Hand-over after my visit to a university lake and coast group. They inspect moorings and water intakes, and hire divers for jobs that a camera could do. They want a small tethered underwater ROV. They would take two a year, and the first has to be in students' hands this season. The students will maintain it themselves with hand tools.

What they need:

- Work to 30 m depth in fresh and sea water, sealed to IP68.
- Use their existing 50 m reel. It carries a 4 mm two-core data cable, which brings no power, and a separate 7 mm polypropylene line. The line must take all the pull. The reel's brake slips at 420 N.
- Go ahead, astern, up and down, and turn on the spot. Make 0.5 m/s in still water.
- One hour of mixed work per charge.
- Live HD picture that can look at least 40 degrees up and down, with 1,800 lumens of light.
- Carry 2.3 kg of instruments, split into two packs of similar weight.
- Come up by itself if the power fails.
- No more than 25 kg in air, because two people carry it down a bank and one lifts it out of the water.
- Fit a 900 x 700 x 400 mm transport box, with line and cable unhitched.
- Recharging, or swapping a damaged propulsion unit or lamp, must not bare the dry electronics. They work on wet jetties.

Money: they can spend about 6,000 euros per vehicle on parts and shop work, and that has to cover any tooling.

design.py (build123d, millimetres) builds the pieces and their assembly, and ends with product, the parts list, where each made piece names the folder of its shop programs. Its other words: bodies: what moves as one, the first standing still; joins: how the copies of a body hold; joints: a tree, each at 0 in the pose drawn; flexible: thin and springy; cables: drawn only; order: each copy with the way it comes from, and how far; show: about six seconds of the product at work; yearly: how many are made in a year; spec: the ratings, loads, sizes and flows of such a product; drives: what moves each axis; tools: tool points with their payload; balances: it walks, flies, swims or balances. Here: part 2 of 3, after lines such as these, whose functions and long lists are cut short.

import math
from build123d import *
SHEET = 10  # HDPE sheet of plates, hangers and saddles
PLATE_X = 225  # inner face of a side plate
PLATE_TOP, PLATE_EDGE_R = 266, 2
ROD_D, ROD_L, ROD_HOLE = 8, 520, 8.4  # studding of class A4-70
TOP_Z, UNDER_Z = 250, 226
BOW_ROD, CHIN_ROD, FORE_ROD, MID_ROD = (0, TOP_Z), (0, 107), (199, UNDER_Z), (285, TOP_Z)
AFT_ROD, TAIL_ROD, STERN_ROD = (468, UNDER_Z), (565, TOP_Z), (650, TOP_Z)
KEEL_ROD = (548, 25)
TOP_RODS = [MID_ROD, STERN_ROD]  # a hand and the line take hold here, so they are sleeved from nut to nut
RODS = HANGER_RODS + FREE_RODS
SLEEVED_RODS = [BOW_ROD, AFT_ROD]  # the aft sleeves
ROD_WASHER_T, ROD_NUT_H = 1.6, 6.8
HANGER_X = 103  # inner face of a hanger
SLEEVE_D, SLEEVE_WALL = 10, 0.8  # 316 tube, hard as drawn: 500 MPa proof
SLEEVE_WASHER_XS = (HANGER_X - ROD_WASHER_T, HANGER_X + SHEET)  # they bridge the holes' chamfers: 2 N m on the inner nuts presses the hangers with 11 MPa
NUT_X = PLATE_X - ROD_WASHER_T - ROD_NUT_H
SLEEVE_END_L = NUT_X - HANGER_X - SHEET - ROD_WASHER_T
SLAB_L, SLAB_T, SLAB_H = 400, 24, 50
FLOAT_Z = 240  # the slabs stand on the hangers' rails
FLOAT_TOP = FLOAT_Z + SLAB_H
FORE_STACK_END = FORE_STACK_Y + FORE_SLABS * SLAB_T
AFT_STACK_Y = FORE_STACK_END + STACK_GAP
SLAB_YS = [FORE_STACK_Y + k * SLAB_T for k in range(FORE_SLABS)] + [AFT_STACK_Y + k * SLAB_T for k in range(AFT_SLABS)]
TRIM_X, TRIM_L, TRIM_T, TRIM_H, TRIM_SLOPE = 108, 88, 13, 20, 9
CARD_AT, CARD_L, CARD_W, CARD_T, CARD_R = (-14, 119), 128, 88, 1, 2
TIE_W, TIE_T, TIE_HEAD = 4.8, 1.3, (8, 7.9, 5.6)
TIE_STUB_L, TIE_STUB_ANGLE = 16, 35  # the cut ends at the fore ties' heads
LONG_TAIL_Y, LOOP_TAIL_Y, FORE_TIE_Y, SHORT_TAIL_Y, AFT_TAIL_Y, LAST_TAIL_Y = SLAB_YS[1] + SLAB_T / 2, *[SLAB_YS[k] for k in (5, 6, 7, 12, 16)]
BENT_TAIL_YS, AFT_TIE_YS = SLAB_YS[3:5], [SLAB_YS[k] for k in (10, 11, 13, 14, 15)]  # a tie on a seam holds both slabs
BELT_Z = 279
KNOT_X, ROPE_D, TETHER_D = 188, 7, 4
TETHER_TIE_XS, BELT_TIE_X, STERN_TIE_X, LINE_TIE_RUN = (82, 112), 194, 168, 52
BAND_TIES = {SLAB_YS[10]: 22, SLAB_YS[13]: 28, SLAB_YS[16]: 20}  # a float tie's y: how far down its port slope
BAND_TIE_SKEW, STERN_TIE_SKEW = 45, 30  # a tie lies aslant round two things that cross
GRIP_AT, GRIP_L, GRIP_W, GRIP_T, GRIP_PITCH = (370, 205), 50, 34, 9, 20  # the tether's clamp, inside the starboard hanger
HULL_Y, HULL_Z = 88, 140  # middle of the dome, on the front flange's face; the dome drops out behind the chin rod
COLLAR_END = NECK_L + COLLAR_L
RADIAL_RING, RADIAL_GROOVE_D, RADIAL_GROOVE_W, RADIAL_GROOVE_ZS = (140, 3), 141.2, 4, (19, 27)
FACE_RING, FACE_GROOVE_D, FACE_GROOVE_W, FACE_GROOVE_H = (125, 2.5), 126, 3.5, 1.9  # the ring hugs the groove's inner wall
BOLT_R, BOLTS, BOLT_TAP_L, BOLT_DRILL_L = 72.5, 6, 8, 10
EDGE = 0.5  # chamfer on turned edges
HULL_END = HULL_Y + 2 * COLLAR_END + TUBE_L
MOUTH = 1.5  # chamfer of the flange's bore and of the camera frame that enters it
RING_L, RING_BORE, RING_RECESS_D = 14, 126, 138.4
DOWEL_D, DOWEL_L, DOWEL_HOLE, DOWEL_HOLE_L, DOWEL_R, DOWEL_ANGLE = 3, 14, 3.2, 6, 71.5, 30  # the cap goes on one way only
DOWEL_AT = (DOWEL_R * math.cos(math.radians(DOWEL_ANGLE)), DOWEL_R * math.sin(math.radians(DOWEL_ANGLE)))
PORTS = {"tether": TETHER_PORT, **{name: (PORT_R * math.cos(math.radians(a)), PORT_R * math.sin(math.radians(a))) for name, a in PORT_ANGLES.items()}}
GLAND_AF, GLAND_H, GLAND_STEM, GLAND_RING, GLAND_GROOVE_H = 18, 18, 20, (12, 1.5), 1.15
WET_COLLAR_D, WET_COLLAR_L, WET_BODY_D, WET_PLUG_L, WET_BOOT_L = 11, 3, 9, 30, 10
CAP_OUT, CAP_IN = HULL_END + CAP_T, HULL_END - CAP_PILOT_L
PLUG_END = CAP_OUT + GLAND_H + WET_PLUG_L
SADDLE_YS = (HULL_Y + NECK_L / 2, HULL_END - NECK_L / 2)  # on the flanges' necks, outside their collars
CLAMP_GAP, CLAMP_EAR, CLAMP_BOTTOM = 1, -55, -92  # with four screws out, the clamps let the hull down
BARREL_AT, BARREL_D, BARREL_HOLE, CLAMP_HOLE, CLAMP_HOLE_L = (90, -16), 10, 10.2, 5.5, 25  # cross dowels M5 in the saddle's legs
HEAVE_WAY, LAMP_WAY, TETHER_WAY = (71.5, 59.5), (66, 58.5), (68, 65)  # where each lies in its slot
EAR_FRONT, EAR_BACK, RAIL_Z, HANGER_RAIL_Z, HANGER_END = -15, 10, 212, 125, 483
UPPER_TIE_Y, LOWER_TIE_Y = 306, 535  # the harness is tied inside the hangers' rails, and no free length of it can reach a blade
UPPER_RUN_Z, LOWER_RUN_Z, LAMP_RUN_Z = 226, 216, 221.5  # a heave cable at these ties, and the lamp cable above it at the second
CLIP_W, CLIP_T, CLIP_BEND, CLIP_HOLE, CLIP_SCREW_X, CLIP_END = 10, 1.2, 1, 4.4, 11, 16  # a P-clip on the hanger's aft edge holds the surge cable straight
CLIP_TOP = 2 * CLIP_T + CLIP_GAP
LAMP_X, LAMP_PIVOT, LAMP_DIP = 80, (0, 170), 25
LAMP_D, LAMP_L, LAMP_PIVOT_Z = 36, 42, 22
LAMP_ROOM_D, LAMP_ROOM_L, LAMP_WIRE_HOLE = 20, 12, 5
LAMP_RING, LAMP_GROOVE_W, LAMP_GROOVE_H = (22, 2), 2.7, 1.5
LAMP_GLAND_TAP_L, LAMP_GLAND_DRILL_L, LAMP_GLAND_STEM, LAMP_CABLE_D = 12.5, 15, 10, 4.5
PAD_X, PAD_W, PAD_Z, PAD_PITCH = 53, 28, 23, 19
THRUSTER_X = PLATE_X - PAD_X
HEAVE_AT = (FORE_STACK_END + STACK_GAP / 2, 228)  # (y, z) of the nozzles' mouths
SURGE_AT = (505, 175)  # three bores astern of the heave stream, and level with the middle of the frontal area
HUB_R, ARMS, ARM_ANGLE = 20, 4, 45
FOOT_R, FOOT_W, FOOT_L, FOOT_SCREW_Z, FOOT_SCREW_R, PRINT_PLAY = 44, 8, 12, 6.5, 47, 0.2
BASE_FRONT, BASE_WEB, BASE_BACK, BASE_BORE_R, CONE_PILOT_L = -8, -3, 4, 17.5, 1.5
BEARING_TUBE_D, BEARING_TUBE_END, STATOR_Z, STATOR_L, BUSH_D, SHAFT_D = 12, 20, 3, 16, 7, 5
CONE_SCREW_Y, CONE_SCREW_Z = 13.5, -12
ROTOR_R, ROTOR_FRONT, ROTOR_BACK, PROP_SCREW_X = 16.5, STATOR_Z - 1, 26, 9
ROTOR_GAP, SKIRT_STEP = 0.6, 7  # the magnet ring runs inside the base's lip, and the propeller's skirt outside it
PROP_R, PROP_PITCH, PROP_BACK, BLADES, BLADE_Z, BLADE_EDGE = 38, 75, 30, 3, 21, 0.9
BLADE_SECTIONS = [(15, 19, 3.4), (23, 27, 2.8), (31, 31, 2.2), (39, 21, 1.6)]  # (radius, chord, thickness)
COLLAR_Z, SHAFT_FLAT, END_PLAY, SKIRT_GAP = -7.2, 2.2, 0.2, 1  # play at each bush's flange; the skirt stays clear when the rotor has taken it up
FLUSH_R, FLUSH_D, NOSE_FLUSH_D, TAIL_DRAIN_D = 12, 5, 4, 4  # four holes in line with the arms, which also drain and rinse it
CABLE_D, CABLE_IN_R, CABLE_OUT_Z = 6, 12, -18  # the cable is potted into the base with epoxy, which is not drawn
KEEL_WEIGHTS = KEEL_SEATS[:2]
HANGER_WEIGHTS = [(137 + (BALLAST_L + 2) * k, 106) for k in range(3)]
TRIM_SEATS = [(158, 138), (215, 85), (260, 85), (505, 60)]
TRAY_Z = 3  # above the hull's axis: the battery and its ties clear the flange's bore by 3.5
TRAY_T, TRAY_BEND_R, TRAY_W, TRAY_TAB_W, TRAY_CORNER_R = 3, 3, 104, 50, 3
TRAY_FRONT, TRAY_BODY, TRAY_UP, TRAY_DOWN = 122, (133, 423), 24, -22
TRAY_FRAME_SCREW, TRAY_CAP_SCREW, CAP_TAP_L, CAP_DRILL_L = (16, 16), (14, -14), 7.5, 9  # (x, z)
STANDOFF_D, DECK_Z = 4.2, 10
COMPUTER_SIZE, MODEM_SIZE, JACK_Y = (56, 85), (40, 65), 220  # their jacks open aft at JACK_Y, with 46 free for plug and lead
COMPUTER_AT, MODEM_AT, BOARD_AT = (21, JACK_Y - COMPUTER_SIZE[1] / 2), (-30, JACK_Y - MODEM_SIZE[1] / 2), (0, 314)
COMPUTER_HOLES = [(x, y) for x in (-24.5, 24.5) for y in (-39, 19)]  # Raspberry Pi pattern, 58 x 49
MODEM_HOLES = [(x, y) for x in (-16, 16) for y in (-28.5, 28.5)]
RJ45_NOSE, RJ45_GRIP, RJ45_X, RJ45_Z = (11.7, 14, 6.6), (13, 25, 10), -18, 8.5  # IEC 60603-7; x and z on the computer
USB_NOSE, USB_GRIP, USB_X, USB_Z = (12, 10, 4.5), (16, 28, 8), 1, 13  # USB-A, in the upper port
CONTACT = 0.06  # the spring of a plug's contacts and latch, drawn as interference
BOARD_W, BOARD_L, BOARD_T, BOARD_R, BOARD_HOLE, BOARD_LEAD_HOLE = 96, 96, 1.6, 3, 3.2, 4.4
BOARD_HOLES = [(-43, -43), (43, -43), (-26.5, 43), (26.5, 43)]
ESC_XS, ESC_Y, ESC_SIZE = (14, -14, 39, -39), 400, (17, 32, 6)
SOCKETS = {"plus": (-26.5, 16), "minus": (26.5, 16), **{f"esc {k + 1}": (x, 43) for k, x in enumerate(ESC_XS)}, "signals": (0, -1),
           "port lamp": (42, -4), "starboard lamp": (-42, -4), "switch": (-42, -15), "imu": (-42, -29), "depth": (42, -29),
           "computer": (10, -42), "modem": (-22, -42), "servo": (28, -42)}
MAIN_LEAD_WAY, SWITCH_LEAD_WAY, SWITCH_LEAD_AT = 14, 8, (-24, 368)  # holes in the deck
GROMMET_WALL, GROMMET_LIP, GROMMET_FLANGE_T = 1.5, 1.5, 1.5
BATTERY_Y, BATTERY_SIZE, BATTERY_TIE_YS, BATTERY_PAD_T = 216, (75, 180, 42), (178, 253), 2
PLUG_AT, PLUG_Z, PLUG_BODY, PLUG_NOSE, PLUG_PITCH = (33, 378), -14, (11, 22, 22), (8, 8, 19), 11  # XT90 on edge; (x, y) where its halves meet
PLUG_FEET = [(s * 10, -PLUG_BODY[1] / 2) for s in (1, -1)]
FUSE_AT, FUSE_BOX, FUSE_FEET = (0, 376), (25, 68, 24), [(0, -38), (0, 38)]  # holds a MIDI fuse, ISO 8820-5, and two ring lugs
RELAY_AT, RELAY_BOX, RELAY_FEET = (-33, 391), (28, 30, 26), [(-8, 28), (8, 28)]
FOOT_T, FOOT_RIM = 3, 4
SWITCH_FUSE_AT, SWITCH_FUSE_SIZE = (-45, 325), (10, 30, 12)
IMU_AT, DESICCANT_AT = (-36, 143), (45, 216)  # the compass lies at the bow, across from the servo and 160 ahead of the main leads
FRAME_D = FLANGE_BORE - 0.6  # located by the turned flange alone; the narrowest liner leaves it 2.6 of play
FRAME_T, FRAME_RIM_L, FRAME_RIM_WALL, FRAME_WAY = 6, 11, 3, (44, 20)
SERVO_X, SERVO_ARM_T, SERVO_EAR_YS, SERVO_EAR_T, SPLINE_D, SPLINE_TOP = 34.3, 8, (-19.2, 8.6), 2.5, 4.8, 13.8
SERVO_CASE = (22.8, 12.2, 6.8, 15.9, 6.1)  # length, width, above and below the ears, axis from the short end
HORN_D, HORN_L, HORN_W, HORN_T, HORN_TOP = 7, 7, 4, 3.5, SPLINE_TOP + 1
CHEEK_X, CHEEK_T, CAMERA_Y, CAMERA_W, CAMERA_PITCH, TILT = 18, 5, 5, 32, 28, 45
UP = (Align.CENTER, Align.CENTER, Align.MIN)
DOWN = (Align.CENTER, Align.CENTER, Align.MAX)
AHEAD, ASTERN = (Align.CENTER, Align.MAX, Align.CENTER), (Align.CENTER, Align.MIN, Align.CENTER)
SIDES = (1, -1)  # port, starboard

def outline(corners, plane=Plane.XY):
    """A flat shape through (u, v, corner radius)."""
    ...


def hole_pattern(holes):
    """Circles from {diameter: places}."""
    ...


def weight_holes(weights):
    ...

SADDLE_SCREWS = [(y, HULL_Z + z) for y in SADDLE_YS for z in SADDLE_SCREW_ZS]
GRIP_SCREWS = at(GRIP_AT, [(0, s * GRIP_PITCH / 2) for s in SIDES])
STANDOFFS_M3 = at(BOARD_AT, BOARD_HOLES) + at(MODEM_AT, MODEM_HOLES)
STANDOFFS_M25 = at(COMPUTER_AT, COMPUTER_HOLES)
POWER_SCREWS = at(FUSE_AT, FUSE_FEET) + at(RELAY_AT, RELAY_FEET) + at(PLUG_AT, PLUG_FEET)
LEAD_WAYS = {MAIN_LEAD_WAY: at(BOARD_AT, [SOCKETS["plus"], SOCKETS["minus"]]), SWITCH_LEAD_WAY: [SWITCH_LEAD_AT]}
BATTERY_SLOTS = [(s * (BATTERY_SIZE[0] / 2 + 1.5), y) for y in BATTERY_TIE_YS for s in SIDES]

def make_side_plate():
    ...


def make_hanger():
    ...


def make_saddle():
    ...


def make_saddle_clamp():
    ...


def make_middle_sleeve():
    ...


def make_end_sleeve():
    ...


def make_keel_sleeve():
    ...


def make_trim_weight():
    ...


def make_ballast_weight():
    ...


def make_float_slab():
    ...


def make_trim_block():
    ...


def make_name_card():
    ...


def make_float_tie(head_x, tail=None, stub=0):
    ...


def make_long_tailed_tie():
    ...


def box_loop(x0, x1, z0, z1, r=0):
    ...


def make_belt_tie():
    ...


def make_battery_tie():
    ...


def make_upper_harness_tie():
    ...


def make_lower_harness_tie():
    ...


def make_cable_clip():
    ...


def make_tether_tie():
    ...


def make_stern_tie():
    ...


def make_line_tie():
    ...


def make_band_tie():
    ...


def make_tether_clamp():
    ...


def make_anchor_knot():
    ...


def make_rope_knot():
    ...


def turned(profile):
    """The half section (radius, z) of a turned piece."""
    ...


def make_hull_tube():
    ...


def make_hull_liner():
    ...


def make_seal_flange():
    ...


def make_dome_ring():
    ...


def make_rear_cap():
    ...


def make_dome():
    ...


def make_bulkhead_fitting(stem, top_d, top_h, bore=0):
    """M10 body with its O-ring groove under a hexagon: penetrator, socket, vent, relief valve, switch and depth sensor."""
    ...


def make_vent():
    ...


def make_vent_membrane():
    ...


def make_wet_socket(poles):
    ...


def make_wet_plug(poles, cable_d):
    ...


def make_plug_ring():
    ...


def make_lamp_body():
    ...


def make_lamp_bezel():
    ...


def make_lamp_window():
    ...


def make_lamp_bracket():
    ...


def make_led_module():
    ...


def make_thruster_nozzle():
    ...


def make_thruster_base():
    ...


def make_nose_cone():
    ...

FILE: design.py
def propeller(hand):
    with BuildPart() as blade:
        for r, chord, thick in BLADE_SECTIONS:
            with BuildSketch(Plane.YZ.offset(r)):
                with BuildLine(Location((0, BLADE_Z), hand * math.degrees(math.atan(PROP_PITCH / (2 * math.pi * r))))):
                    ThreePointArc((-chord / 2, BLADE_EDGE / 2), (0, thick / 2), (chord / 2, BLADE_EDGE / 2))
                    Line((chord / 2, BLADE_EDGE / 2), (chord / 2, -BLADE_EDGE / 2))
                    ThreePointArc((chord / 2, -BLADE_EDGE / 2), (0, -thick / 2), (-chord / 2, -BLADE_EDGE / 2))
                    Line((-chord / 2, -BLADE_EDGE / 2), (-chord / 2, BLADE_EDGE / 2))
                make_face()
        loft()
        Cylinder(PROP_R, PROP_BACK + 5, align=UP, mode=Mode.INTERSECT)
    with BuildPart() as prop:  # sintered from powder, then smoothed and balanced on a mandrel
        with Locations((0, 0, BASE_BACK + SKIRT_GAP)):
            Cylinder(HUB_R, PROP_BACK - BASE_BACK - SKIRT_GAP, align=UP)
        with PolarLocations(0, BLADES, 20):
            add(blade.part)
        revolve(turned([(0, 0), (18.6, 0), (18.6, SKIRT_STEP), (ROTOR_R + 0.7, SKIRT_STEP), (ROTOR_R + PRINT_PLAY, SKIRT_STEP + 1),
                        (ROTOR_R + PRINT_PLAY, ROTOR_BACK), (0, ROTOR_BACK)]), Axis.Z, mode=Mode.SUBTRACT)
        with GridLocations(2 * PROP_SCREW_X, 0, 2, 1):
            Hole(3.4 / 2)
        with PolarLocations(FLUSH_R, ARMS, ARM_ANGLE):  # the screws hold these in line with the bell's
            Hole(FLUSH_D / 2 + PRINT_PLAY)
        Hole(SHAFT_D / 2)  # reamed: it centres the propeller on the shaft's end
    return prop.part


def make_right_propeller():
    return propeller(1)


def make_left_propeller():
    return propeller(-1)


def make_motor_stator():
    with BuildPart() as stator:  # twelve teeth, wound and coated
        with BuildSketch(Plane.XY.offset(STATOR_Z)):
            Circle(13)
            Circle(12, mode=Mode.SUBTRACT)
            with PolarLocations(12.5, 12, 15):
                Rectangle(2, 1.2, mode=Mode.SUBTRACT)
            with PolarLocations(9.8, 12):
                Rectangle(5.4, 2)
            Circle(7.5)
            Circle(BEARING_TUBE_D / 2, mode=Mode.SUBTRACT)
        extrude(amount=STATOR_L)
        with Locations((0, 0, STATOR_Z - 1.5)):
            with PolarLocations(9.7, 12):
                Box(3.6, 3.8, STATOR_L + 3, align=UP)
    return stator.part


def make_motor_rotor():
    disc, shaft = BEARING_TUBE_END + 1 + END_PLAY, SHAFT_D / 2 - 0.02
    with BuildPart() as rotor:  # iron ring, fourteen coated magnets, 316 shaft
        revolve(turned([(0, -11), (2.2, -11), (shaft, -10.7), (shaft, disc), (5, disc), (5, disc + 0.3), (15.3, disc + 0.3), (15.3, ROTOR_FRONT),
                        (ROTOR_R, ROTOR_FRONT), (ROTOR_R, ROTOR_BACK - EDGE), (ROTOR_R - EDGE, ROTOR_BACK),
                        (shaft, ROTOR_BACK), (shaft, PROP_BACK - EDGE), (shaft - EDGE, PROP_BACK), (0, PROP_BACK)]), Axis.Z)
        with Locations((0, 0, STATOR_Z - 0.5)):
            with PolarLocations(14.45, 14):
                Box(1.9, 5, STATOR_L + 1, align=UP)
        with Locations(*[(s * PROP_SCREW_X, 0, ROTOR_BACK) for s in SIDES]):
            Hole(3 / 2, 4.6)
        with Locations((0, 0, ROTOR_BACK)):
            with PolarLocations(FLUSH_R, ARMS, ARM_ANGLE):
                Hole(FLUSH_D / 2, ROTOR_BACK - disc)
        with Locations((SHAFT_FLAT + 1, 0, COLLAR_Z)):
            Box(2, 5, 4, mode=Mode.SUBTRACT)
    return rotor.part


def make_bush():
    bore, out = (SHAFT_D + 0.1) / 2, (BUSH_D + 0.06) / 2  # oversize for a reamed H7 seat; rotor and collar trap the flanges
    with BuildPart() as bush:  # pressed in, it leaves 0.08 of play, of which soaked acetal takes 0.01
        revolve(turned([(bore, 1), (5.5, 1), (5.5, 0), (out, 0), (out, -3.5), (out - 0.3, -4), (bore, -4)]), Axis.Z)
    return bush.part


def make_shaft_collar():
    with BuildPart() as collar:
        Cylinder(5, 6)
        Hole(SHAFT_D / 2)
        with Locations(Rot(0, 90, 0)):
            Cylinder(3 / 2, 6, align=UP, mode=Mode.SUBTRACT)
    return collar.part


# ================================================================ tray, camera mount and electronics
def tray_plan(front, back):
    """The tray's deck, with its tabs running out to y = front and y = back."""
    tab, half, r = TRAY_TAB_W / 2, TRAY_W / 2, TRAY_CORNER_R
    side = [(tab, front), (tab, TRAY_BODY[0], r), (half, TRAY_BODY[0], r), (half, TRAY_BODY[1], r), (tab, TRAY_BODY[1], r), (tab, back)]
    deck, ways = outline(side + [(-x, *rest) for x, *rest in side[::-1]]), hole_pattern(LEAD_WAYS)
    with BuildSketch() as plan:
        add(deck)
        add(ways, mode=Mode.SUBTRACT)
        with Locations(*BATTERY_SLOTS):
            SlotOverall(10, 4, rotation=90, mode=Mode.SUBTRACT)
    return plan.sketch


def make_tray():
    out = TRAY_BEND_R + TRAY_T
    section = outline([(TRAY_FRONT, TRAY_UP), (TRAY_FRONT, 0, out), (CAP_IN - TRAY_T, 0, TRAY_BEND_R), (CAP_IN - TRAY_T, TRAY_DOWN), (CAP_IN, TRAY_DOWN),
                       (CAP_IN, TRAY_T, out), (TRAY_FRONT + TRAY_T, TRAY_T, TRAY_BEND_R), (TRAY_FRONT + TRAY_T, TRAY_UP)], Plane.YZ)
    with BuildPart() as tray:
        extrude(section, amount=TRAY_W / 2, both=True)
        extrude(tray_plan(TRAY_FRONT - 1, CAP_IN + 1), amount=30, both=True, mode=Mode.INTERSECT)
        with Locations(*STANDOFFS_M3, *STANDOFFS_M25):
            Hole(STANDOFF_D / 2)
        with Locations(*POWER_SCREWS):
            Hole(3 / 2)  # M3
        for y, (x, z), d in ((TRAY_FRONT, TRAY_FRAME_SCREW, 3), (CAP_IN, TRAY_CAP_SCREW, 4.5)):
            with Locations(*[Location((s * x, y, z), (90, 0, 0)) for s in SIDES]):
                Cylinder(d / 2, 3 * TRAY_T, mode=Mode.SUBTRACT)
    return tray.part


def make_battery_pad():
    with BuildPart() as pad:
        with BuildSketch():
            RectangleRounded(BATTERY_SIZE[0] - 2, BATTERY_SIZE[1], 4)
        extrude(amount=BATTERY_PAD_T)
    return pad.part


def make_grommet(hole):
    with BuildPart() as grommet:
        with Locations((0, 0, TRAY_T / 2)):
            Cylinder(hole / 2 + GROMMET_LIP, TRAY_T + 2 * GROMMET_FLANGE_T)
        Hole(hole / 2 - GROMMET_WALL)
        fillet(grommet.edges().filter_by(GeomType.CIRCLE), 0.8)
        revolve(turned(box_loop(hole / 2, hole, 0, TRAY_T)), Axis.Z, mode=Mode.SUBTRACT)
    return grommet.part


def make_camera_frame():
    length, width, _, _, axis = SERVO_CASE
    back = TRAY_FRONT - HULL_Y
    with BuildPart() as frame:  # slides through the liner into the front flange, and carries the tray's nose and the tilt servo
        with BuildSketch(Plane.XZ.offset(-back)):
            Circle(FRAME_D / 2)
        extrude(amount=FRAME_RIM_L)
        chamfer(frame.edges().filter_by(GeomType.CIRCLE), MOUTH)
        with BuildSketch(Plane.XZ.offset(FRAME_T - back)):  # leaves the rim that seats in the flange
            Circle(FRAME_D / 2 - FRAME_RIM_WALL)
        extrude(amount=FRAME_RIM_L, mode=Mode.SUBTRACT)
        with BuildSketch(Plane.XZ.offset(-back)):
            with Locations(*[(s * FRAME_WAY[0], FRAME_WAY[1]) for s in SIDES]):
                Circle(6)
            with Locations((0, -36)):
                SlotOverall(56, 18)
            with Locations(*[(s * TRAY_FRAME_SCREW[0], TRAY_Z + TRAY_FRAME_SCREW[1]) for s in SIDES]):
                Circle(3.4 / 2)
        extrude(amount=FRAME_T, mode=Mode.SUBTRACT)
        extrude(outline([(back - 1, -15), (back - 1, 7), (-13, 7, 2), (-13, -15, 5)], Plane.YZ.offset(SERVO_X)), amount=SERVO_ARM_T, dir=(1, 0, 0))
        with BuildSketch(Plane.YZ.offset(SERVO_X)):
            with Locations((length / 2 - axis, -width / 2 - PRINT_PLAY)):  # open above: the servo drops in with its lead outside the arm
                Rectangle(length + 0.5, 2 * width, align=(Align.CENTER, Align.MIN))
            with Locations(*[(-y, 0) for y in SERVO_EAR_YS]):
                Circle(1.7 / 2)
        extrude(amount=SERVO_ARM_T, mode=Mode.SUBTRACT)
    return frame.part


def horn(plane, play=0):
    with BuildSketch(plane) as shape:
        Circle(HORN_D / 2 + play)
        SlotCenterPoint((HORN_L / 2, 0), (HORN_L, 0), HORN_W + 2 * play)
    return shape.sketch


def make_camera_cradle():
    half, back = CAMERA_W / 2 + 2, CAMERA_Y + 3
    with BuildPart() as cradle:  # origin on the tilt axis
        extrude(outline([(-half, -half, 3), (CHEEK_X + CHEEK_T, -half, 3), (CHEEK_X + CHEEK_T, half, 3), (-half, half, 3)], Plane.XZ.offset(-back)), amount=3, dir=(0, 1, 0))
        extrude(outline([(back + 1, -12), (back + 1, 12), (-6, 6, 4), (-6, -6, 4)], Plane.YZ.offset(CHEEK_X)), amount=CHEEK_T, dir=(1, 0, 0))
        with Locations(Plane.XZ.offset(-back)):
            with GridLocations(CAMERA_PITCH, CAMERA_PITCH, 2, 2):
                Cylinder(2.5, back - CAMERA_Y, align=UP)
                Hole(1.7 / 2)
            with Locations((-8, 0)):
                Box(10, 14, 8, mode=Mode.SUBTRACT)  # the camera's plug
        extrude(horn(Plane.YZ.offset(SERVO_X - HORN_TOP), PRINT_PLAY), amount=CHEEK_T, mode=Mode.SUBTRACT)  # the servo's horn keys into this pocket
        with Locations(Plane.YZ.offset(CHEEK_X)):
            Hole(2.4 / 2)
    return cradle.part


def make_camera():
    with BuildPart() as camera:
        with Locations(Plane.XZ.offset(-CAMERA_Y)):
            Box(CAMERA_W, CAMERA_W, 1.6, align=UP)
            with GridLocations(CAMERA_PITCH, CAMERA_PITCH, 2, 2):
                Hole(2.4 / 2)
            Box(17, 17, 8, align=UP)
            Cylinder(6, 18, align=UP)
            with Locations((0, 0, 18)):
                Cylinder(8, 5, align=UP)
            with Locations((-8, 0)):
                Box(5, 10, 6, align=DOWN)
    return camera.part


def make_servo_case():
    length, width, above, below, axis = SERVO_CASE
    with BuildPart() as case:
        with Locations((axis - length / 2, 0, -below)):
            Box(length, width, above + below, align=UP)
        fillet(case.edges().filter_by(Axis.Z), 0.6)
        with BuildSketch():
            with Locations((axis - length / 2, 0)):
                RectangleRounded(32.3, width, 1)
            with Locations(*[(y, 0) for y in SERVO_EAR_YS]):
                Circle(2.3 / 2, mode=Mode.SUBTRACT)
        extrude(amount=SERVO_EAR_T)
        with Locations((0, 0, above)):
            Cylinder(5.8, 4, align=UP)
            with Locations((-6.6, 0)):
                Cylinder(2.8, 4, align=UP)
        with Locations((0, 0, above + 4)):
            Hole(SPLINE_D / 2 + 0.05, 2)
    return case.part


def make_servo_output():
    with BuildPart() as output:
        with Locations((0, 0, SPLINE_TOP)):
            Cylinder(SPLINE_D / 2, 5, align=DOWN)
            Hole(2 / 2, 4.2)
    return output.part


def make_servo_horn():
    with BuildPart() as arm:
        extrude(horn(Plane.XY.offset(HORN_TOP)), amount=-HORN_T)
        with Locations((0, 0, SPLINE_TOP)):
            Cylinder(SPLINE_D / 2, HORN_T, align=DOWN, mode=Mode.SUBTRACT)  # socket for the 21-tooth spline
            Hole(2.2 / 2)
    return arm.part


def make_control_board():
    with BuildPart() as board:
        with BuildSketch():
            RectangleRounded(BOARD_W, BOARD_L, BOARD_R)
            with Locations(*BOARD_HOLES):
                Circle(BOARD_HOLE / 2, mode=Mode.SUBTRACT)
            with Locations(SOCKETS["plus"], SOCKETS["minus"]):  # the main leads are soldered in here
                Circle(BOARD_LEAD_HOLE / 2, mode=Mode.SUBTRACT)
        extrude(amount=BOARD_T)
    return board.part


def make_module(width, length, holes, hole_d, parts, jacks=()):
    """A bought circuit board with its larger parts (x, y, width, length, height) and the openings (x, z, size) of the jacks at its aft edge."""
    with BuildPart() as module:
        with BuildSketch():
            RectangleRounded(width, length, 2)
            for place in holes:
                with Locations(place):
                    Circle(hole_d / 2, mode=Mode.SUBTRACT)
        extrude(amount=BOARD_T)
        for x, y, w, l, h in parts:
            with Locations((x, y, BOARD_T)):
                Box(w, l, h, align=UP)
        for x, z, size in jacks:
            with Locations((x, length / 2, z)):
                Box(*size, align=AHEAD, mode=Mode.SUBTRACT)
    return module.part


def make_lead_plug(nose, grip):
    """A moulded RJ45 or USB plug; its nose points forward."""
    with BuildPart() as plug:
        Box(*grip, align=ASTERN)
        fillet(plug.edges().filter_by(Axis.Y), 1.5)
        Box(nose[0] + CONTACT, nose[1], nose[2] + CONTACT, align=AHEAD)
    return plug.part


def make_block(size, radius, align=UP):
    """A sleeved or potted unit: battery, speed controller, sachet."""
    with BuildPart() as block:
        Box(*size, align=align)
        fillet(block.edges().filter_by(Axis.Y), radius)
    return block.part


def plug_nose(grip=0):
    """The keyed nose of an XT90 socket, pointing forward."""
    with BuildPart() as nose:
        Box(PLUG_NOSE[0] + grip, PLUG_NOSE[1], PLUG_NOSE[2] + grip, align=AHEAD)
        chamfer(nose.edges().filter_by(Axis.Y).group_by(Axis.Z)[-1], 2.5)
    return nose.part


def screw_foot(holes):
    """The flange by which a unit hangs under the tray."""
    xs, ys = zip(*holes, (0, 0))
    with BuildPart() as foot:
        with Locations(((min(xs) + max(xs)) / 2, (min(ys) + max(ys)) / 2)):
            Box(max(xs) - min(xs) + 2 * FOOT_RIM, max(ys) - min(ys) + 2 * FOOT_RIM, FOOT_T, align=DOWN)
        with Locations(*holes):
            Hole(3.4 / 2)
    return foot.part


def make_battery():
    return make_block(BATTERY_SIZE, 5, DOWN)


def make_battery_socket():
    nose = plug_nose(CONTACT)
    with BuildPart() as half:  # on the pack's own leads, whose bight gives it the stroke to come out
        Box(*PLUG_BODY, align=ASTERN)
        fillet(half.edges().filter_by(Axis.Y), 1)
        add(nose)
    return half.part


def make_battery_plug():
    foot, room = screw_foot(PLUG_FEET), plug_nose()
    with BuildPart() as plug:  # the fixed half, screwed under the tray
        add(foot)
        with Locations((0, 0, PLUG_Z)):
            Box(*PLUG_BODY, align=AHEAD)
            add(room, mode=Mode.SUBTRACT)
    return plug.part


def make_power_box(size, feet):
    """Fuse holder or relay, hanging under the tray."""
    foot = screw_foot(feet)
    with BuildPart() as box:
        Box(*size, align=DOWN)
        fillet(box.edges().filter_by(Axis.Z), 2)
        add(foot)
    return box.part


# ================================================================ standard parts
def make_screw(d, length, head_d, head_h, key, style="cap"):
    """Cap, button or pan head; "tapping" is a pan head with a point."""
    tip, tip_r = (0.8 * d, 0.1 * d) if style == "tapping" else (0.12 * d, 0.38 * d)
    rim, top = {"cap": (0.9, 0.91), "button": (0.15, 0.45)}.get(style, (0.5, 0.62))
    with BuildPart() as screw:
        with BuildSketch(Plane.XZ):
            with BuildLine():
                Polyline((top * head_d / 2, head_h), (0, head_h), (0, -length), (tip_r, -length), (d / 2, tip - length), (d / 2, 0), (head_d / 2, 0), (head_d / 2, rim * head_h))
                RadiusArc((head_d / 2, rim * head_h), (top * head_d / 2, head_h), -0.6 * head_d)
            make_face()
        revolve(axis=Axis.Z)
        with BuildSketch(Plane.XY.offset(head_h)):
            if style in ("cap", "button"):
                RegularPolygon(key / 2, 6, major_radius=False)
            else:
                Rectangle(key, key / 4)
                Rectangle(key / 4, key)
        extrude(amount=-0.55 * head_h, mode=Mode.SUBTRACT)
    return screw.part


def make_set_screw():
    with BuildPart() as screw:
        revolve(turned([(0, 0), (1.5, 0), (1.5, -3.64), (1.15, -4), (0, -4)]), Axis.Z)
        with BuildSketch():
            RegularPolygon(0.75, 6, major_radius=False)
        extrude(amount=-1.5, mode=Mode.SUBTRACT)
    return screw.part


def make_nut(d, flats, height, collar=0):
    with BuildPart() as nut:
        with BuildSketch():
            RegularPolygon(flats / 2, 6, major_radius=False)
        extrude(amount=height)
        revolve(turned([(0, 0), (flats / 2, 0), (0.6 * flats, d / 8), (0.6 * flats, height - d / 8), (flats / 2, height), (0, height)]), Axis.Z, mode=Mode.INTERSECT)
        if collar:
            revolve(turned([(0, height), (0.47 * flats, height), (0.47 * flats, height + collar - 0.9), (0.4 * flats, height + collar), (0, height + collar)]), Axis.Z)
        Hole(d / 2)
    return nut.part


def make_ring(bore, outside, height, align=UP):
    """Washer, insert or standoff."""
    with BuildPart() as ring:
        Cylinder(outside / 2, height, align=align)
        Hole(bore / 2)
    return ring.part


def make_cross_dowel():
    with BuildPart() as barrel:
        Cylinder(BARREL_D / 2, SHEET)
        chamfer(barrel.edges().filter_by(GeomType.CIRCLE), EDGE)
        with Locations((0, 0, SHEET / 2)):
            Box(1.2, BARREL_D, 1.2, align=DOWN, mode=Mode.SUBTRACT)
        with Locations(Rot(90, 0, 0)):
            Hole(5 / 2)
    return barrel.part


def make_dowel():
    with BuildPart() as pin:
        Cylinder(DOWEL_D / 2, DOWEL_L, align=UP)
        chamfer(pin.edges().filter_by(GeomType.CIRCLE), 0.3)
    return pin.part


def make_o_ring(bore, cord):
    with BuildPart() as ring:
        Torus((bore + cord) / 2, cord / 2)
    return ring.part


def make_tie_rod():
    with BuildPart() as rod:
        Cylinder(ROD_D / 2, ROD_L, align=DOWN)
        chamfer(rod.edges().filter_by(GeomType.CIRCLE), 0.6)
    return rod.part


# ================================================================ places
def across(x, y, z, side):
    """On a plate: z of the piece points to port (side 1) or starboard (-1)."""
    return Plane((side * x, y, z), x_dir=(0, 1, 0), z_dir=(side, 0, 0)).location


def along(x, y, z, way):
    """On the hull: z of the piece points aft (way 1) or forward (-1); x and z from the hull's axis."""
    return Plane((x, y, HULL_Z + z), x_dir=(1, 0, 0), z_dir=(0, way, 0)).location


def on_tray(x, y, z=0):
    return Pos(x, y, HULL_Z + TRAY_Z + z)


FLIP = Rot(180, 0, 0)
WEIGHT_ROWS = [(PLATE_X, KEEL_WEIGHTS), (HANGER_X, HANGER_WEIGHTS)]
THRUSTER_NAMES = ["port heave", "starboard heave", "port surge", "starboard surge"]
THRUSTERS = [Plane((s * THRUSTER_X, *place), x_dir=(s, 0, 0), z_dir=flow) for place, flow in ((HEAVE_AT, (0, 0, -1)), (SURGE_AT, (0, 1, 0))) for s in SIDES]
LAMP_BACK = Vector(0, math.cos(math.radians(LAMP_DIP)), math.sin(math.radians(LAMP_DIP)))
LAMPS = [Plane(Vector(s * LAMP_X, *LAMP_PIVOT) - LAMP_BACK * LAMP_PIVOT_Z, x_dir=(s, 0, 0), z_dir=LAMP_BACK) for s in SIDES]
ARM_ANGLES = [ARM_ANGLE + 360 / ARMS * k for k in range(ARMS)]
BOLT_PLACES = [(BOLT_R * math.cos(2 * math.pi * k / BOLTS), BOLT_R * math.sin(2 * math.pi * k / BOLTS)) for k in range(BOLTS)]
FLANGES = [along(0, HULL_Y, 0, 1) * Rot(0, 0, 180), along(0, HULL_END, 0, -1)]  # flats up
LEAD_NAMES = ["port lamp", "starboard lamp", "tether"]
GLANDS = {name: along(PORTS[name][0], CAP_OUT, PORTS[name][1], 1) for name in THRUSTER_NAMES + LEAD_NAMES + ["depth", "vent", "switch", "relief", "charge"]}
CLIPS = [Plane((s * (HANGER_X + SHEET / 2), HANGER_END, SURGE_AT[1]), x_dir=(0, 0, -1), z_dir=(0, 1, 0)).location for s in SIDES]
TILT_AXIS = Pos(0, HULL_Y, HULL_Z)
SERVO = Plane((SERVO_X, HULL_Y, HULL_Z), x_dir=(0, -1, 0), z_dir=(-1, 0, 0)).location
CLAMP_SCREWS = [Pos(s * BARREL_AT[0], y, HULL_Z + CLAMP_EAR) * FLIP for y in SADDLE_YS for s in SIDES]
BAND_SLOPE = math.degrees(math.atan2(FLOAT_TOP - PLATE_TOP, PLATE_X + SHEET - SLAB_L / 2))
BANDS = [Pos(BELT_TIE_X, AFT_STACK_Y - TIE_T, BELT_Z) * Rot(90, 0, 0),  # the outer faces of belt and float ties, where the tether lies on them
         *[Pos(SLAB_L / 2, y, FLOAT_TOP) * Rot(0, BAND_SLOPE, 0) * Pos(run, 0, TIE_T) for y, run in BAND_TIES.items()]]
LINE_ASTERN = [Vector(p) for p in ((137, 684, 288), (66, 738, 284), (46, 860, 280), (-60, 930, 280), (-320, 1000, 280))]
LINE_WAY = (LINE_ASTERN[1] - LINE_ASTERN[0]).normalized()
LINE_SIDE = LINE_WAY.cross(Vector(0, 0, -1))
LINE_TIE = Plane(LINE_ASTERN[0] + LINE_WAY * LINE_TIE_RUN, x_dir=LINE_SIDE, z_dir=LINE_SIDE.cross(LINE_WAY))  # z points down, to the tether
RJ45_XS, USB_PLUG_X = (COMPUTER_AT[0] + RJ45_X, MODEM_AT[0]), COMPUTER_AT[0] + USB_X
PAD_SQUARE = [Pos(0, a * PAD_PITCH / 2, PAD_Z + b * PAD_PITCH / 2) * Rot(0, 90, 0) for a in SIDES for b in SIDES]

if __name__ == "__main__":
    side_plate, hanger, saddle, tie_rod = make_side_plate(), make_hanger(), make_saddle(), make_tie_rod()
    middle_sleeve, end_sleeve, long_sleeve, weight, slab = make_middle_sleeve(), make_end_sleeve(), make_keel_sleeve(), make_ballast_weight(), make_float_slab()
    rod_washer, rod_nut, lock_nut = make_ring(8.4, 16, ROD_WASHER_T), make_nut(8, 13, ROD_NUT_H), make_nut(8, 13, ROD_NUT_H, 2.4)
    washer_m3, washer_m4, washer_m5, washer_m6 = make_ring(3.2, 7, 0.5), make_ring(4.3, 9, 0.8), make_ring(5.3, 10, 1), make_ring(6.4, 12, 1.6)
    saddle_screw, ballast_screw, lamp_screw = make_screw(4.8, 25, 9.1, 3.98, 4.8, "tapping"), make_screw(6, 20, 10.5, 3.3, 4, "button"), make_screw(5, 25, 8.5, 5, 4)
    bent_tie, aft_tie = make_float_tie(90, [(252, -6), (266, -30)], TIE_STUB_L), make_float_tie(-45)
    upper_tie, lower_tie, battery_tie, tether_tie = make_upper_harness_tie(), make_lower_harness_tie(), make_battery_tie(), make_tether_tie()
    flange, radial_ring, face_ring, gland_ring = make_seal_flange(), make_o_ring(*RADIAL_RING), make_o_ring(*FACE_RING), make_o_ring(*GLAND_RING)
    dome_screw, cap_screw, tray_screw, frame_screw = make_screw(3, 20, 5.5, 3, 2.5), make_screw(3, 16, 5.5, 3, 2.5), make_screw(4, 10, 7, 4, 3), make_screw(3, 10, 5.5, 3, 2.5)
    thruster_socket, thruster_plug, plug_ring = make_wet_socket(3), make_wet_plug(3, CABLE_D), make_plug_ring()
    lead_socket, lead_plug = make_wet_socket(2), make_wet_plug(2, LAMP_CABLE_D)
    cable_clip, clip_screw, band_tie = make_cable_clip(), make_screw(3.9, 16, 7.4, 3.24, 3.9, "tapping"), make_band_tie()
    lamp_gland, gland_nut = make_bulkhead_fitting(LAMP_GLAND_STEM, 12, GLAND_H, LAMP_CABLE_D), make_nut(10, 16, 5)
    lamp_body, bezel, window, bracket, led, lamp_ring = make_lamp_body(), make_lamp_bezel(), make_lamp_window(), make_lamp_bracket(), make_led_module(), make_o_ring(*LAMP_RING)
    nozzle, base, nose_cone, stator, rotor = make_thruster_nozzle(), make_thruster_base(), make_nose_cone(), make_motor_stator(), make_motor_rotor()
    right_propeller, left_propeller, bush, collar, set_screw = make_right_propeller(), make_left_propeller(), make_bush(), make_shaft_collar(), make_set_screw()

    insert, pad_screw, prop_screw = make_ring(3, 4, 6, DOWN), make_screw(3, 16, 5.7, 1.65, 2, "button"), make_screw(3, 8, 5.7, 1.65, 2, "button")
    tapping_screw = make_screw(2.9, 13, 5.5, 2.41, 2.9, "tapping")
    camera_screw, servo_screw = make_screw(2.2, 6.5, 4.2, 1.83, 2.2, "tapping"), make_screw(2.2, 9.5, 4.2, 1.83, 2.2, "tapping")
    standoff_m3, standoff_m25 = make_ring(3, STANDOFF_D, DECK_Z), make_ring(2.5, STANDOFF_D, DECK_Z)
    board_screw, computer_screw = make_screw(3, 6, 5.6, 2.4, 3, "pan"), make_screw(2.5, 6, 5, 2.1, 2.6, "pan")
    esc, sachet = make_block(ESC_SIZE, 1.5), make_block((12, 50, 10), 3, DOWN)
    computer = make_module(*COMPUTER_SIZE, COMPUTER_HOLES, 2.7, [(RJ45_X, 33, 16, 19, 13.5), (USB_X, 34, 14.5, 17, 15.5), (19, 34, 14.5, 17, 15.5), (-3, -13, 15, 15, 2.4), (-24.5, -10, 5, 50, 8.5), (13, 3, 20, 4, 5.5)],
                           [(RJ45_X, RJ45_Z, RJ45_NOSE), (USB_X, USB_Z, USB_NOSE)])
    modem = make_module(*MODEM_SIZE, MODEM_HOLES, 3.2, [(0, -26, 16, 9, 10), (0, 22, 16, 21, 13.5), (0, -5, 27, 22, 5)], [(0, RJ45_Z, RJ45_NOSE)])
    saddle_clamp, cross_dowel, clamp_screw = make_saddle_clamp(), make_cross_dowel(), make_screw(5, 45, 8.5, 5, 4)
    lead_grommet = make_grommet(MAIN_LEAD_WAY)
    trim_weight, tether_screw, tether_nut, rj45_plug = make_trim_weight(), make_screw(5, 30, 8.5, 5, 4), make_nut(5, 8, 4.7, 1.5), make_lead_plug(RJ45_NOSE, RJ45_GRIP)
    assembly = Compound(children=[
        *[across(x, 0, 0, 1) * side_plate for x in (PLATE_X, -PLATE_X - SHEET)],  # Side plate
        *[across(x, 0, 0, 1) * hanger for x in (HANGER_X, -HANGER_X - SHEET)],  # Hanger
        *[along(0, y, 0, -1) * saddle for y in SADDLE_YS],  # Saddle
        *[along(0, y, 0, -1) * saddle_clamp for y in SADDLE_YS],  # Saddle clamp
        *[along(s * BARREL_AT[0], y, BARREL_AT[1], -1) * cross_dowel for y in SADDLE_YS for s in SIDES],  # Cross dowel
        *[place * washer_m5 for place in CLAMP_SCREWS],  # Clamp washer
        *[place * Pos(0, 0, 1) * clamp_screw for place in CLAMP_SCREWS],  # Clamp screw
        *[across(ROD_L / 2, y, z, 1) * tie_rod for y, z in RODS],  # Tie rod
        *[across(0, y, z, 1) * middle_sleeve for y, z in SLEEVED_RODS],  # Middle sleeve
        *[across(NUT_X - SLEEVE_END_L / 2, y, z, s) * end_sleeve for s in SIDES for y, z in SLEEVED_RODS],  # End sleeve
        *[across(x, y, z, s) * rod_washer for x in SLEEVE_WASHER_XS for s in SIDES for y, z in SLEEVED_RODS],  # Sleeve washer
        across(0, *KEEL_ROD, 1) * long_sleeve,  # Keel sleeve-1
        *[across(0, y, z, 1) * long_sleeve for y, z in TOP_RODS],  # Top sleeve
        *[across(NUT_X, y, z, s) * rod_nut for s in SIDES for y, z in RODS],  # Rod nut
        *[across(x, y, z, s) * rod_washer for x in (PLATE_X - ROD_WASHER_T, PLATE_X + SHEET) for s in SIDES for y, z in RODS],  # Rod washer
        *[across(PLATE_X + SHEET + ROD_WASHER_T, y, z, s) * lock_nut for s in SIDES for y, z in RODS],  # Lock nut
        *[across(HANGER_X + SHEET, y, z, s) * washer_m5 for s in SIDES for y, z in SADDLE_SCREWS + [LAMP_PIVOT]],  # Hanger washer
        *[across(HANGER_X + SHEET + 1, y, z, s) * saddle_screw for s in SIDES for y, z in SADDLE_SCREWS],  # Saddle screw
        *[across(x, y, z, s) * weight for x, row in WEIGHT_ROWS for s in SIDES for y, z in row],  # Ballast weight
        *[across(x + SHEET, y, z, s) * washer_m6 for x, row in WEIGHT_ROWS for s in SIDES for y, z in weight_holes(row)],  # Ballast washer
        *[across(x + SHEET + 1.6, y, z, s) * ballast_screw for x, row in WEIGHT_ROWS for s in SIDES for y, z in weight_holes(row)],  # Ballast screw
        *[across(PLATE_X, *TRIM_SEATS[0], s) * trim_weight for s in SIDES],  # Trim weight
        *[across(PLATE_X + SHEET, *TRIM_SEATS[0], s) * washer_m6 for s in SIDES],  # Trim washer
        *[across(PLATE_X + SHEET + 1.6, *TRIM_SEATS[0], s) * ballast_screw for s in SIDES],  # Trim screw

        *[Pos(0, y, FLOAT_Z) * slab for y in SLAB_YS],  # Float slab
        Pos(TRIM_X, FORE_STACK_END, FLOAT_TOP) * make_trim_block(),  # Trim block-1
        Pos(*CARD_AT, FLOAT_TOP + TIE_T) * make_name_card(),  # Name card-1
        Pos(0, FORE_TIE_Y, 0) * make_float_tie(90, stub=TIE_STUB_L),  # Fore float tie-1
        *[Pos(0, y, 0) * bent_tie for y in BENT_TAIL_YS],  # Bent tailed tie
        *[Pos(0, y, 0) * aft_tie for y in AFT_TIE_YS],  # Aft float tie
        Pos(0, LONG_TAIL_Y, 0) * make_long_tailed_tie(),  # Long tailed tie-1
        Pos(0, LOOP_TAIL_Y, 0) * make_float_tie(74, [(298, 3), (297, 24), (243, 25)], TIE_STUB_L),  # Loop tailed tie-1
        Pos(0, SHORT_TAIL_Y, 0) * make_float_tie(99, [(275, 4)], TIE_STUB_L),  # Short tailed tie-1
        Pos(0, AFT_TAIL_Y, 0) * make_float_tie(-28, [(268, -12)]),  # Aft tailed tie-1
        Pos(0, LAST_TAIL_Y, 0) * Rot(0, 0, 180) * make_float_tie(54, [(260, -12), (274, -46), (294, -68)]),  # Last tailed tie-1
        Pos(0, 0, BELT_Z) * Rot(-90, 0, 0) * make_belt_tie(),  # Belt tie-1
        *[Pos(0, UPPER_TIE_Y, 0) * Rot(0, 0, a) * upper_tie for a in (0, 180)],  # Upper harness tie
        *[Pos(0, LOWER_TIE_Y, 0) * Rot(0, 0, a) * lower_tie for a in (0, 180)],  # Lower harness tie
        *[Pos(x, *MID_ROD) * Rot(0, 0, 90) * tether_tie for x in TETHER_TIE_XS],  # Tether tie
        *[place * Rot(0, 0, BAND_TIE_SKEW) * band_tie for place in BANDS],  # Band tie
        Pos(STERN_TIE_X, *STERN_ROD) * Rot(0, 0, 90 - STERN_TIE_SKEW) * make_stern_tie(),  # Stern tie-1
        LINE_TIE.location * make_line_tie(),  # Line tie-1
        *[place * cable_clip for place in CLIPS],  # Cable clip
        *[place * Pos(CLIP_SCREW_X, 0, CLIP_TOP) * washer_m4 for place in CLIPS],  # Clip washer
        *[place * Pos(CLIP_SCREW_X, 0, CLIP_TOP + 0.8) * clip_screw for place in CLIPS],  # Clip screw
        Pos(KNOT_X, *STERN_ROD) * make_rope_knot(),  # Rope knot-1
        Pos(KNOT_X, *AFT_ROD) * make_anchor_knot(),  # Anchor knot-1
        across(-HANGER_X, *GRIP_AT, 1) * make_tether_clamp(),  # Tether clamp-1
        *[across(x, y, z, s) * washer_m5 for x, s in ((HANGER_X + SHEET, -1), (GRIP_T - HANGER_X, 1)) for y, z in GRIP_SCREWS],  # Tether washer
        *[across(GRIP_T - HANGER_X + 1, y, z, 1) * tether_nut for y, z in GRIP_SCREWS],  # Tether nut
        *[across(HANGER_X + SHEET + 1, y, z, -1) * tether_screw for y, z in GRIP_SCREWS],  # Tether screw

        FLANGES[0] * Pos(0, 0, COLLAR_END) * make_hull_tube(),  # Hull tube-1
        along(0, (HULL_Y + HULL_END) / 2, 0, 1) * make_hull_liner(),  # Hull liner-1
        *[place * flange for place in FLANGES],  # Seal flange
        *[place * Pos(0, 0, z + RADIAL_GROOVE_W / 2) * radial_ring for place in FLANGES for z in RADIAL_GROOVE_ZS],  # Radial O-ring
        *[place * Pos(0, 0, FACE_GROOVE_H / 2) * face_ring for place in FLANGES],  # Face O-ring
        along(0, HULL_Y, 0, -1) * make_dome(),  # Dome-1
        along(0, HULL_Y, 0, -1) * make_dome_ring(),  # Dome ring-1
        *[along(x, HULL_Y - RING_L, z, -1) * dome_screw for x, z in BOLT_PLACES],  # Dome screw
        along(0, HULL_END, 0, -1) * make_rear_cap(),  # Rear cap-1
        along(DOWEL_AT[0], CAP_OUT, DOWEL_AT[1], -1) * make_dowel(),  # Cap dowel-1
        *[along(x, CAP_OUT, z, 1) * cap_screw for x, z in BOLT_PLACES],  # Cap screw
        *[GLANDS[name] * thruster_socket for name in THRUSTER_NAMES],  # Thruster socket
        *[GLANDS[name] * lead_socket for name in LEAD_NAMES],  # Lead socket
        *[GLANDS[name] * Pos(0, 0, GLAND_H) * thruster_plug for name in THRUSTER_NAMES],  # Thruster plug
        *[GLANDS[name] * Pos(0, 0, GLAND_H) * plug_ring for name in THRUSTER_NAMES],  # Thruster plug ring
        *[GLANDS[name] * Pos(0, 0, GLAND_H) * lead_plug for name in LEAD_NAMES],  # Lead plug
        *[GLANDS[name] * Pos(0, 0, GLAND_H) * plug_ring for name in LEAD_NAMES],  # Lead plug ring
        GLANDS["depth"] * make_bulkhead_fitting(GLAND_STEM, 12, 11),  # Depth sensor-1
        GLANDS["vent"] * make_vent(),  # Vent-1
        GLANDS["vent"] * Pos(0, 0, -GLAND_STEM) * make_vent_membrane(),  # Vent membrane-1
        GLANDS["switch"] * make_bulkhead_fitting(GLAND_STEM, 17, 22),  # Main switch-1
        GLANDS["relief"] * make_bulkhead_fitting(GLAND_STEM, 16, 20),  # Relief valve-1
        GLANDS["charge"] * make_bulkhead_fitting(GLAND_STEM, 16, 28),  # Charging socket-1
        *[place * Pos(0, 0, GLAND_GROOVE_H / 2) * gland_ring for place in list(GLANDS.values()) + [lamp.offset(LAMP_L).location for lamp in LAMPS]],  # Penetrator O-ring
        *[along(x, CAP_IN, z, -1) * gland_nut for x, z in PORTS.values()],  # Penetrator nut

        on_tray(0, 0) * make_tray(),  # Tray-1
        *[along(s * TRAY_CAP_SCREW[0], CAP_IN - TRAY_T, TRAY_Z + TRAY_CAP_SCREW[1], -1) * washer_m4 for s in SIDES],  # Tray washer
        *[along(s * TRAY_CAP_SCREW[0], CAP_IN - TRAY_T - 0.8, TRAY_Z + TRAY_CAP_SCREW[1], -1) * tray_screw for s in SIDES],  # Tray screw
        *[on_tray(x, y) * lead_grommet for x, y in LEAD_WAYS[MAIN_LEAD_WAY]],  # Lead grommet
        on_tray(*SWITCH_LEAD_AT) * make_grommet(SWITCH_LEAD_WAY),  # Switch grommet-1
        *[on_tray(x, y) * standoff_m3 for x, y in STANDOFFS_M3],  # Board standoff
        *[on_tray(x, y) * standoff_m25 for x, y in STANDOFFS_M25],  # Computer standoff
        on_tray(*BOARD_AT, DECK_Z) * make_control_board(),  # Control board-1
        on_tray(*COMPUTER_AT, DECK_Z) * computer,  # Computer-1
        on_tray(*MODEM_AT, DECK_Z) * modem,  # Tether modem-1
        *[on_tray(x, JACK_Y, DECK_Z + RJ45_Z) * rj45_plug for x in RJ45_XS],  # Ethernet plug
        on_tray(USB_PLUG_X, JACK_Y, DECK_Z + USB_Z) * make_lead_plug(USB_NOSE, USB_GRIP),  # Camera plug-1
        *[on_tray(x, y, DECK_Z + BOARD_T) * board_screw for x, y in STANDOFFS_M3],  # Board screw
        *[on_tray(x, y, -FOOT_T) * FLIP * board_screw for x, y in POWER_SCREWS],  # Board screw
        *[on_tray(x, y, DECK_Z + BOARD_T) * computer_screw for x, y in STANDOFFS_M25],  # Computer screw
        *[on_tray(x, ESC_Y, TRAY_T) * esc for x in ESC_XS],  # Speed controller
        on_tray(*IMU_AT, TRAY_T) * make_module(22, 16, [], 0, [(0, -3, 5, 5, 1.2), (0, 4, 12, 5, 5)]),  # Inertial unit-1
        on_tray(0, BATTERY_Y, -BATTERY_PAD_T) * make_battery_pad(),  # Battery pad-1
        on_tray(0, BATTERY_Y, -BATTERY_PAD_T) * make_battery(),  # Battery-1
        on_tray(*PLUG_AT) * make_battery_plug(),  # Battery plug-1
        on_tray(*PLUG_AT, PLUG_Z) * make_battery_socket(),  # Battery socket-1
        *[on_tray(0, y) * battery_tie for y in BATTERY_TIE_YS],  # Battery tie
        on_tray(*FUSE_AT) * make_power_box(FUSE_BOX, FUSE_FEET),  # Main fuse-1
        on_tray(*SWITCH_FUSE_AT) * make_block(SWITCH_FUSE_SIZE, 2, DOWN),  # Switch fuse-1
        on_tray(*RELAY_AT) * make_power_box(RELAY_BOX, RELAY_FEET),  # Main relay-1
        *[on_tray(s * DESICCANT_AT[0], DESICCANT_AT[1]) * sachet for s in SIDES],  # Desiccant

        TILT_AXIS * make_camera_frame(),  # Camera frame-1
        *[along(s * TRAY_FRAME_SCREW[0], TRAY_FRONT - FRAME_T, TRAY_Z + TRAY_FRAME_SCREW[1], -1) * frame_screw for s in SIDES],  # Frame screw
        SERVO * make_servo_case(),  # Servo case-1
        SERVO * make_servo_output(),  # Servo output-1
        *[SERVO * Pos(y, 0, SERVO_EAR_T) * servo_screw for y in SERVO_EAR_YS],  # Servo screw
        SERVO * Rot(0, 0, 180) * make_servo_horn(),  # Servo horn-1
        TILT_AXIS * make_camera_cradle(),  # Camera cradle-1
        SERVO * Pos(0, 0, SERVO_X - CHEEK_X) * make_screw(2, 6, 4, 1.6, 2, "pan"),  # Spline screw-1
        TILT_AXIS * make_camera(),  # Camera-1
        *[along(a * CAMERA_PITCH / 2, HULL_Y + CAMERA_Y - 1.6, b * CAMERA_PITCH / 2, -1) * camera_screw for a in SIDES for b in SIDES],  # Camera screw

        *[lamp.location * lamp_body for lamp in LAMPS],  # Lamp body
        *[lamp.location * led for lamp in LAMPS],  # LED module
        *[lamp.offset(LAMP_GROOVE_H / 2).location * lamp_ring for lamp in LAMPS],  # Lamp O-ring
        *[lamp.location * window for lamp in LAMPS],  # Lamp window
        *[lamp.location * bezel for lamp in LAMPS],  # Lamp bezel
        *[lamp.offset(LAMP_L).location * lamp_gland for lamp in LAMPS],  # Lamp penetrator
        *[lamp.offset(LAMP_PIVOT_Z).location * bracket for lamp in LAMPS],  # Lamp bracket
        *[across(HANGER_X + SHEET + 1, *LAMP_PIVOT, s) * lamp_screw for s in SIDES],  # Lamp screw

        *[t.location * nozzle for t in THRUSTERS],  # Thruster nozzle
        *[t.location * base for t in THRUSTERS],  # Thruster base
        *[t.location * nose_cone for t in THRUSTERS],  # Nose cone
        *[t.location * place * bush for t in THRUSTERS for place in (Pos(0, 0, BASE_WEB) * FLIP, Pos(0, 0, BEARING_TUBE_END))],  # Shaft bush
        *[t.location * stator for t in THRUSTERS],  # Motor stator
        *[t.location * rotor for t in THRUSTERS],  # Motor rotor
        *[t.offset(COLLAR_Z).location * collar for t in THRUSTERS],  # Shaft collar
        *[t.location * Pos(SHAFT_FLAT + 4, 0, COLLAR_Z) * Rot(0, 90, 0) * set_screw for t in THRUSTERS],  # Collar screw
        *[t.location * right_propeller for t in THRUSTERS[0::2]],  # Right propeller
        *[t.location * left_propeller for t in THRUSTERS[1::2]],  # Left propeller
        *[t.location * Pos(s * PROP_SCREW_X, 0, PROP_BACK) * prop_screw for t in THRUSTERS for s in SIDES],  # Propeller screw
        *[t.location * Pos(0, s * CONE_SCREW_Y, CONE_SCREW_Z) * FLIP * tapping_screw for t in THRUSTERS for s in SIDES],  # Cone screw
        *[t.location * Rot(0, 0, a) * Pos(FOOT_SCREW_R, 0, FOOT_SCREW_Z) * Rot(0, 90, 0) * tapping_screw for t in THRUSTERS for a in ARM_ANGLES],  # Nozzle screw
        *[t.location * Pos(PAD_X, 0, 0) * place * insert for t in THRUSTERS for place in PAD_SQUARE],  # Pad insert
        *[t.location * Pos(PAD_X + SHEET, 0, 0) * place * washer_m3 for t in THRUSTERS for place in PAD_SQUARE],  # Pad washer
        *[t.location * Pos(PAD_X + SHEET + 0.5, 0, 0) * place * pad_screw for t in THRUSTERS for place in PAD_SQUARE],  # Pad screw
    ])


# ================================================================ product
def copies(name, count, first=1):
    return [f"{name}-{k}" for k in range(first, first + count)]


def nth(name, per, k):
    """The copies of a piece that belong to the k-th thruster, lamp or side."""
    return copies(name, per, k * per + 1)


def made(name, material, finish, **more):
    return {name: {"folder": name.lower().replace(" ", "_"), "material": material, "finish": finish, **more}}


def bought(name, what, material, finish, **more):
    return {name: {"bought": what, "material": material, "finish": finish, **more}}


def thread(male, d, pitch, start, end):
    return {"male": male, "d": d, "pitch": pitch, "from": list(start), "to": list(end)}


def put(names, way=None, travel=40):
    names = [names] if isinstance(names, str) else list(names)
    return {"put": names, "from": [round(v, 4) for v in way], "travel": travel} if way else {"put": names}


def tied(names):
    return {"put": list(names), "in_place": "tied"}


def cable(d, finish, points, bend=None, first="frame"):
    """A cable along straights through the points, with an arc at each corner."""
    points, bend = [Vector(p) for p in points], bend or 3.2 * d
    ways = [(b - a).normalized() for a, b in zip(points, points[1:])]
    through = [(points[0], ways[0])]
    for corner, before, after in zip(points[1:], ways, ways[1:]):
        turn = math.radians(before.get_angle(after))
        reach = bend * math.tan(turn / 2)
        through.append((corner - before * reach, before))
        if turn > 0.8:
            through.append((corner + (after - before).normalized() * bend * (1 / math.cos(turn / 2) - 1), (before + after).normalized()))
        through.append((corner + after * reach, after))
    through.append((points[-1], ways[-1]))
    through = [through[0]] + [b for a, b in zip(through, through[1:]) if (b[0] - a[0]).length > 0.5]
    return {"d": d, "finish": finish, "through": [[first if k == 0 else "frame", [round(v, 2) for v in p], [round(v, 3) for v in w]] for k, (p, w) in enumerate(through)]}


def inside(d, finish, points, **more):
    """A lead in the hull; z from the tray's underside."""
    return cable(d, finish, [(x, y, HULL_Z + TRAY_Z + z) for x, y, z in points], **more)


def socket(name, height, dx=0):
    """The points that rise from a socket of the control board to the height of a lead's run."""
    x, y = BOARD_AT[0] + SOCKETS[name][0] + dx, BOARD_AT[1] + SOCKETS[name][1]
    return [(x, y, DECK_Z + BOARD_T), (x, y, height)]


def into_plug(name, x, z, y):
    """From a run at (x, z), across at y and forward into a plug. The turn gives the plug its stroke, so the cable needs no slack."""
    port_x, port_z = PORTS[name]
    return [(x, y, z), (port_x, y, HULL_Z + port_z), (port_x, PLUG_END - WET_BOOT_L, HULL_Z + port_z)]


def in_slot(way, side, *ys):
    return [(side * way[0], y, HULL_Z + way[1]) for y in ys]


def from_cap(name, y, dx=0, dz=0):
    x, z = PORTS[name]
    return [(x + dx, STEM_END, z + dz - TRAY_Z), (x + dx, y, z + dz - TRAY_Z)]


def thruster_cable(k):
    t, name, s, bend = THRUSTERS[k], THRUSTER_NAMES[k], SIDES[k % 2], 18.5
    motor = [t.from_local_coords(p) for p in ((-CABLE_IN_R, 0, STATOR_Z - 1.5), (-CABLE_IN_R, 0, CABLE_OUT_Z))]
    if "heave" in name:  # over the hanger's rail, and aft inside it
        x = s * (HANGER_X - CABLE_D / 2)
        run = [(s * 88, HEAVE_AT[0], HEAVE_AT[1] - CABLE_OUT_Z), *[(x, UPPER_TIE_Y + dy, UPPER_RUN_Z) for dy in (-11, 12)], *in_slot(HEAVE_WAY, s, 356, HULL_END + 14),
               (x, LOWER_TIE_Y - 11, LOWER_RUN_Z), *into_plug(name, x, LOWER_RUN_Z, LOWER_TIE_Y + bend + 3)]
    else:  # straight to its clip
        x = s * (HANGER_X - bend - 0.5)
        run = [(x, HANGER_END + CLIP_T + CABLE_D / 2, SURGE_AT[1]), *into_plug(name, x, SURGE_AT[1], PLUG_END + bend + 1)]
    return cable(CABLE_D, "black rubber", motor + run, bend=bend)


def lamp_cable(k):
    lamp, s, bend = LAMPS[k], SIDES[k], 14
    x = s * (HANGER_X - LAMP_CABLE_D / 2)
    return cable(LAMP_CABLE_D, "black rubber", [*[lamp.from_local_coords((0, 0, z)) for z in (LAMP_ROOM_L, LAMP_L + GLAND_H + 8)], *in_slot(LAMP_WAY, s, HULL_Y - 10, HULL_END + 6),
                                                (s * LAMP_WAY[0], 490, 212), (x, LOWER_TIE_Y - 11, LAMP_RUN_Z), *into_plug(LEAD_NAMES[k], x, LAMP_RUN_Z, LOWER_TIE_Y + bend + 3)], bend=bend)


def tether():
    r, top = TETHER_D / 2, TOP_Z + (SLEEVE_D + TETHER_D) / 2
    belt, *bands = [(place * Pos(0, 0, r)).position for place in BANDS]
    stern, way = Vector(STERN_TIE_X, STERN_ROD[0], top), Vector(0, 8).rotate(Axis.Z, 90 - 2 * STERN_TIE_SKEW)
    line = LINE_TIE.from_local_coords((0, 0, ROPE_D / 2 + r))
    return cable(TETHER_D, "#e6dfa8 plastic", [
        *into_plug("tether", -40, 208, PLUG_END + 14)[::-1], (-40, 500, 208), *in_slot(TETHER_WAY, -1, HULL_END + 6, HULL_END - 20),
        *[(r - HANGER_X, GRIP_AT[0] + s * (GRIP_L / 2 + 10), GRIP_AT[1]) for s in SIDES], (-8, 292, 234), (22, 250, 238), (52, 262, top + 2), (70, MID_ROD[0], top), (125, MID_ROD[0], top),
        (164, 293, 267), belt - (10, 0, 0), belt + (16, 0, 0), *[band + (0, dy, 0) for band in bands for dy in (-5, 5)],
        stern - way, stern + way, line - LINE_WAY * 12, line + LINE_WAY * 8, (62, 738, 274), (0, 752, 276), (-320, 768, 280)])
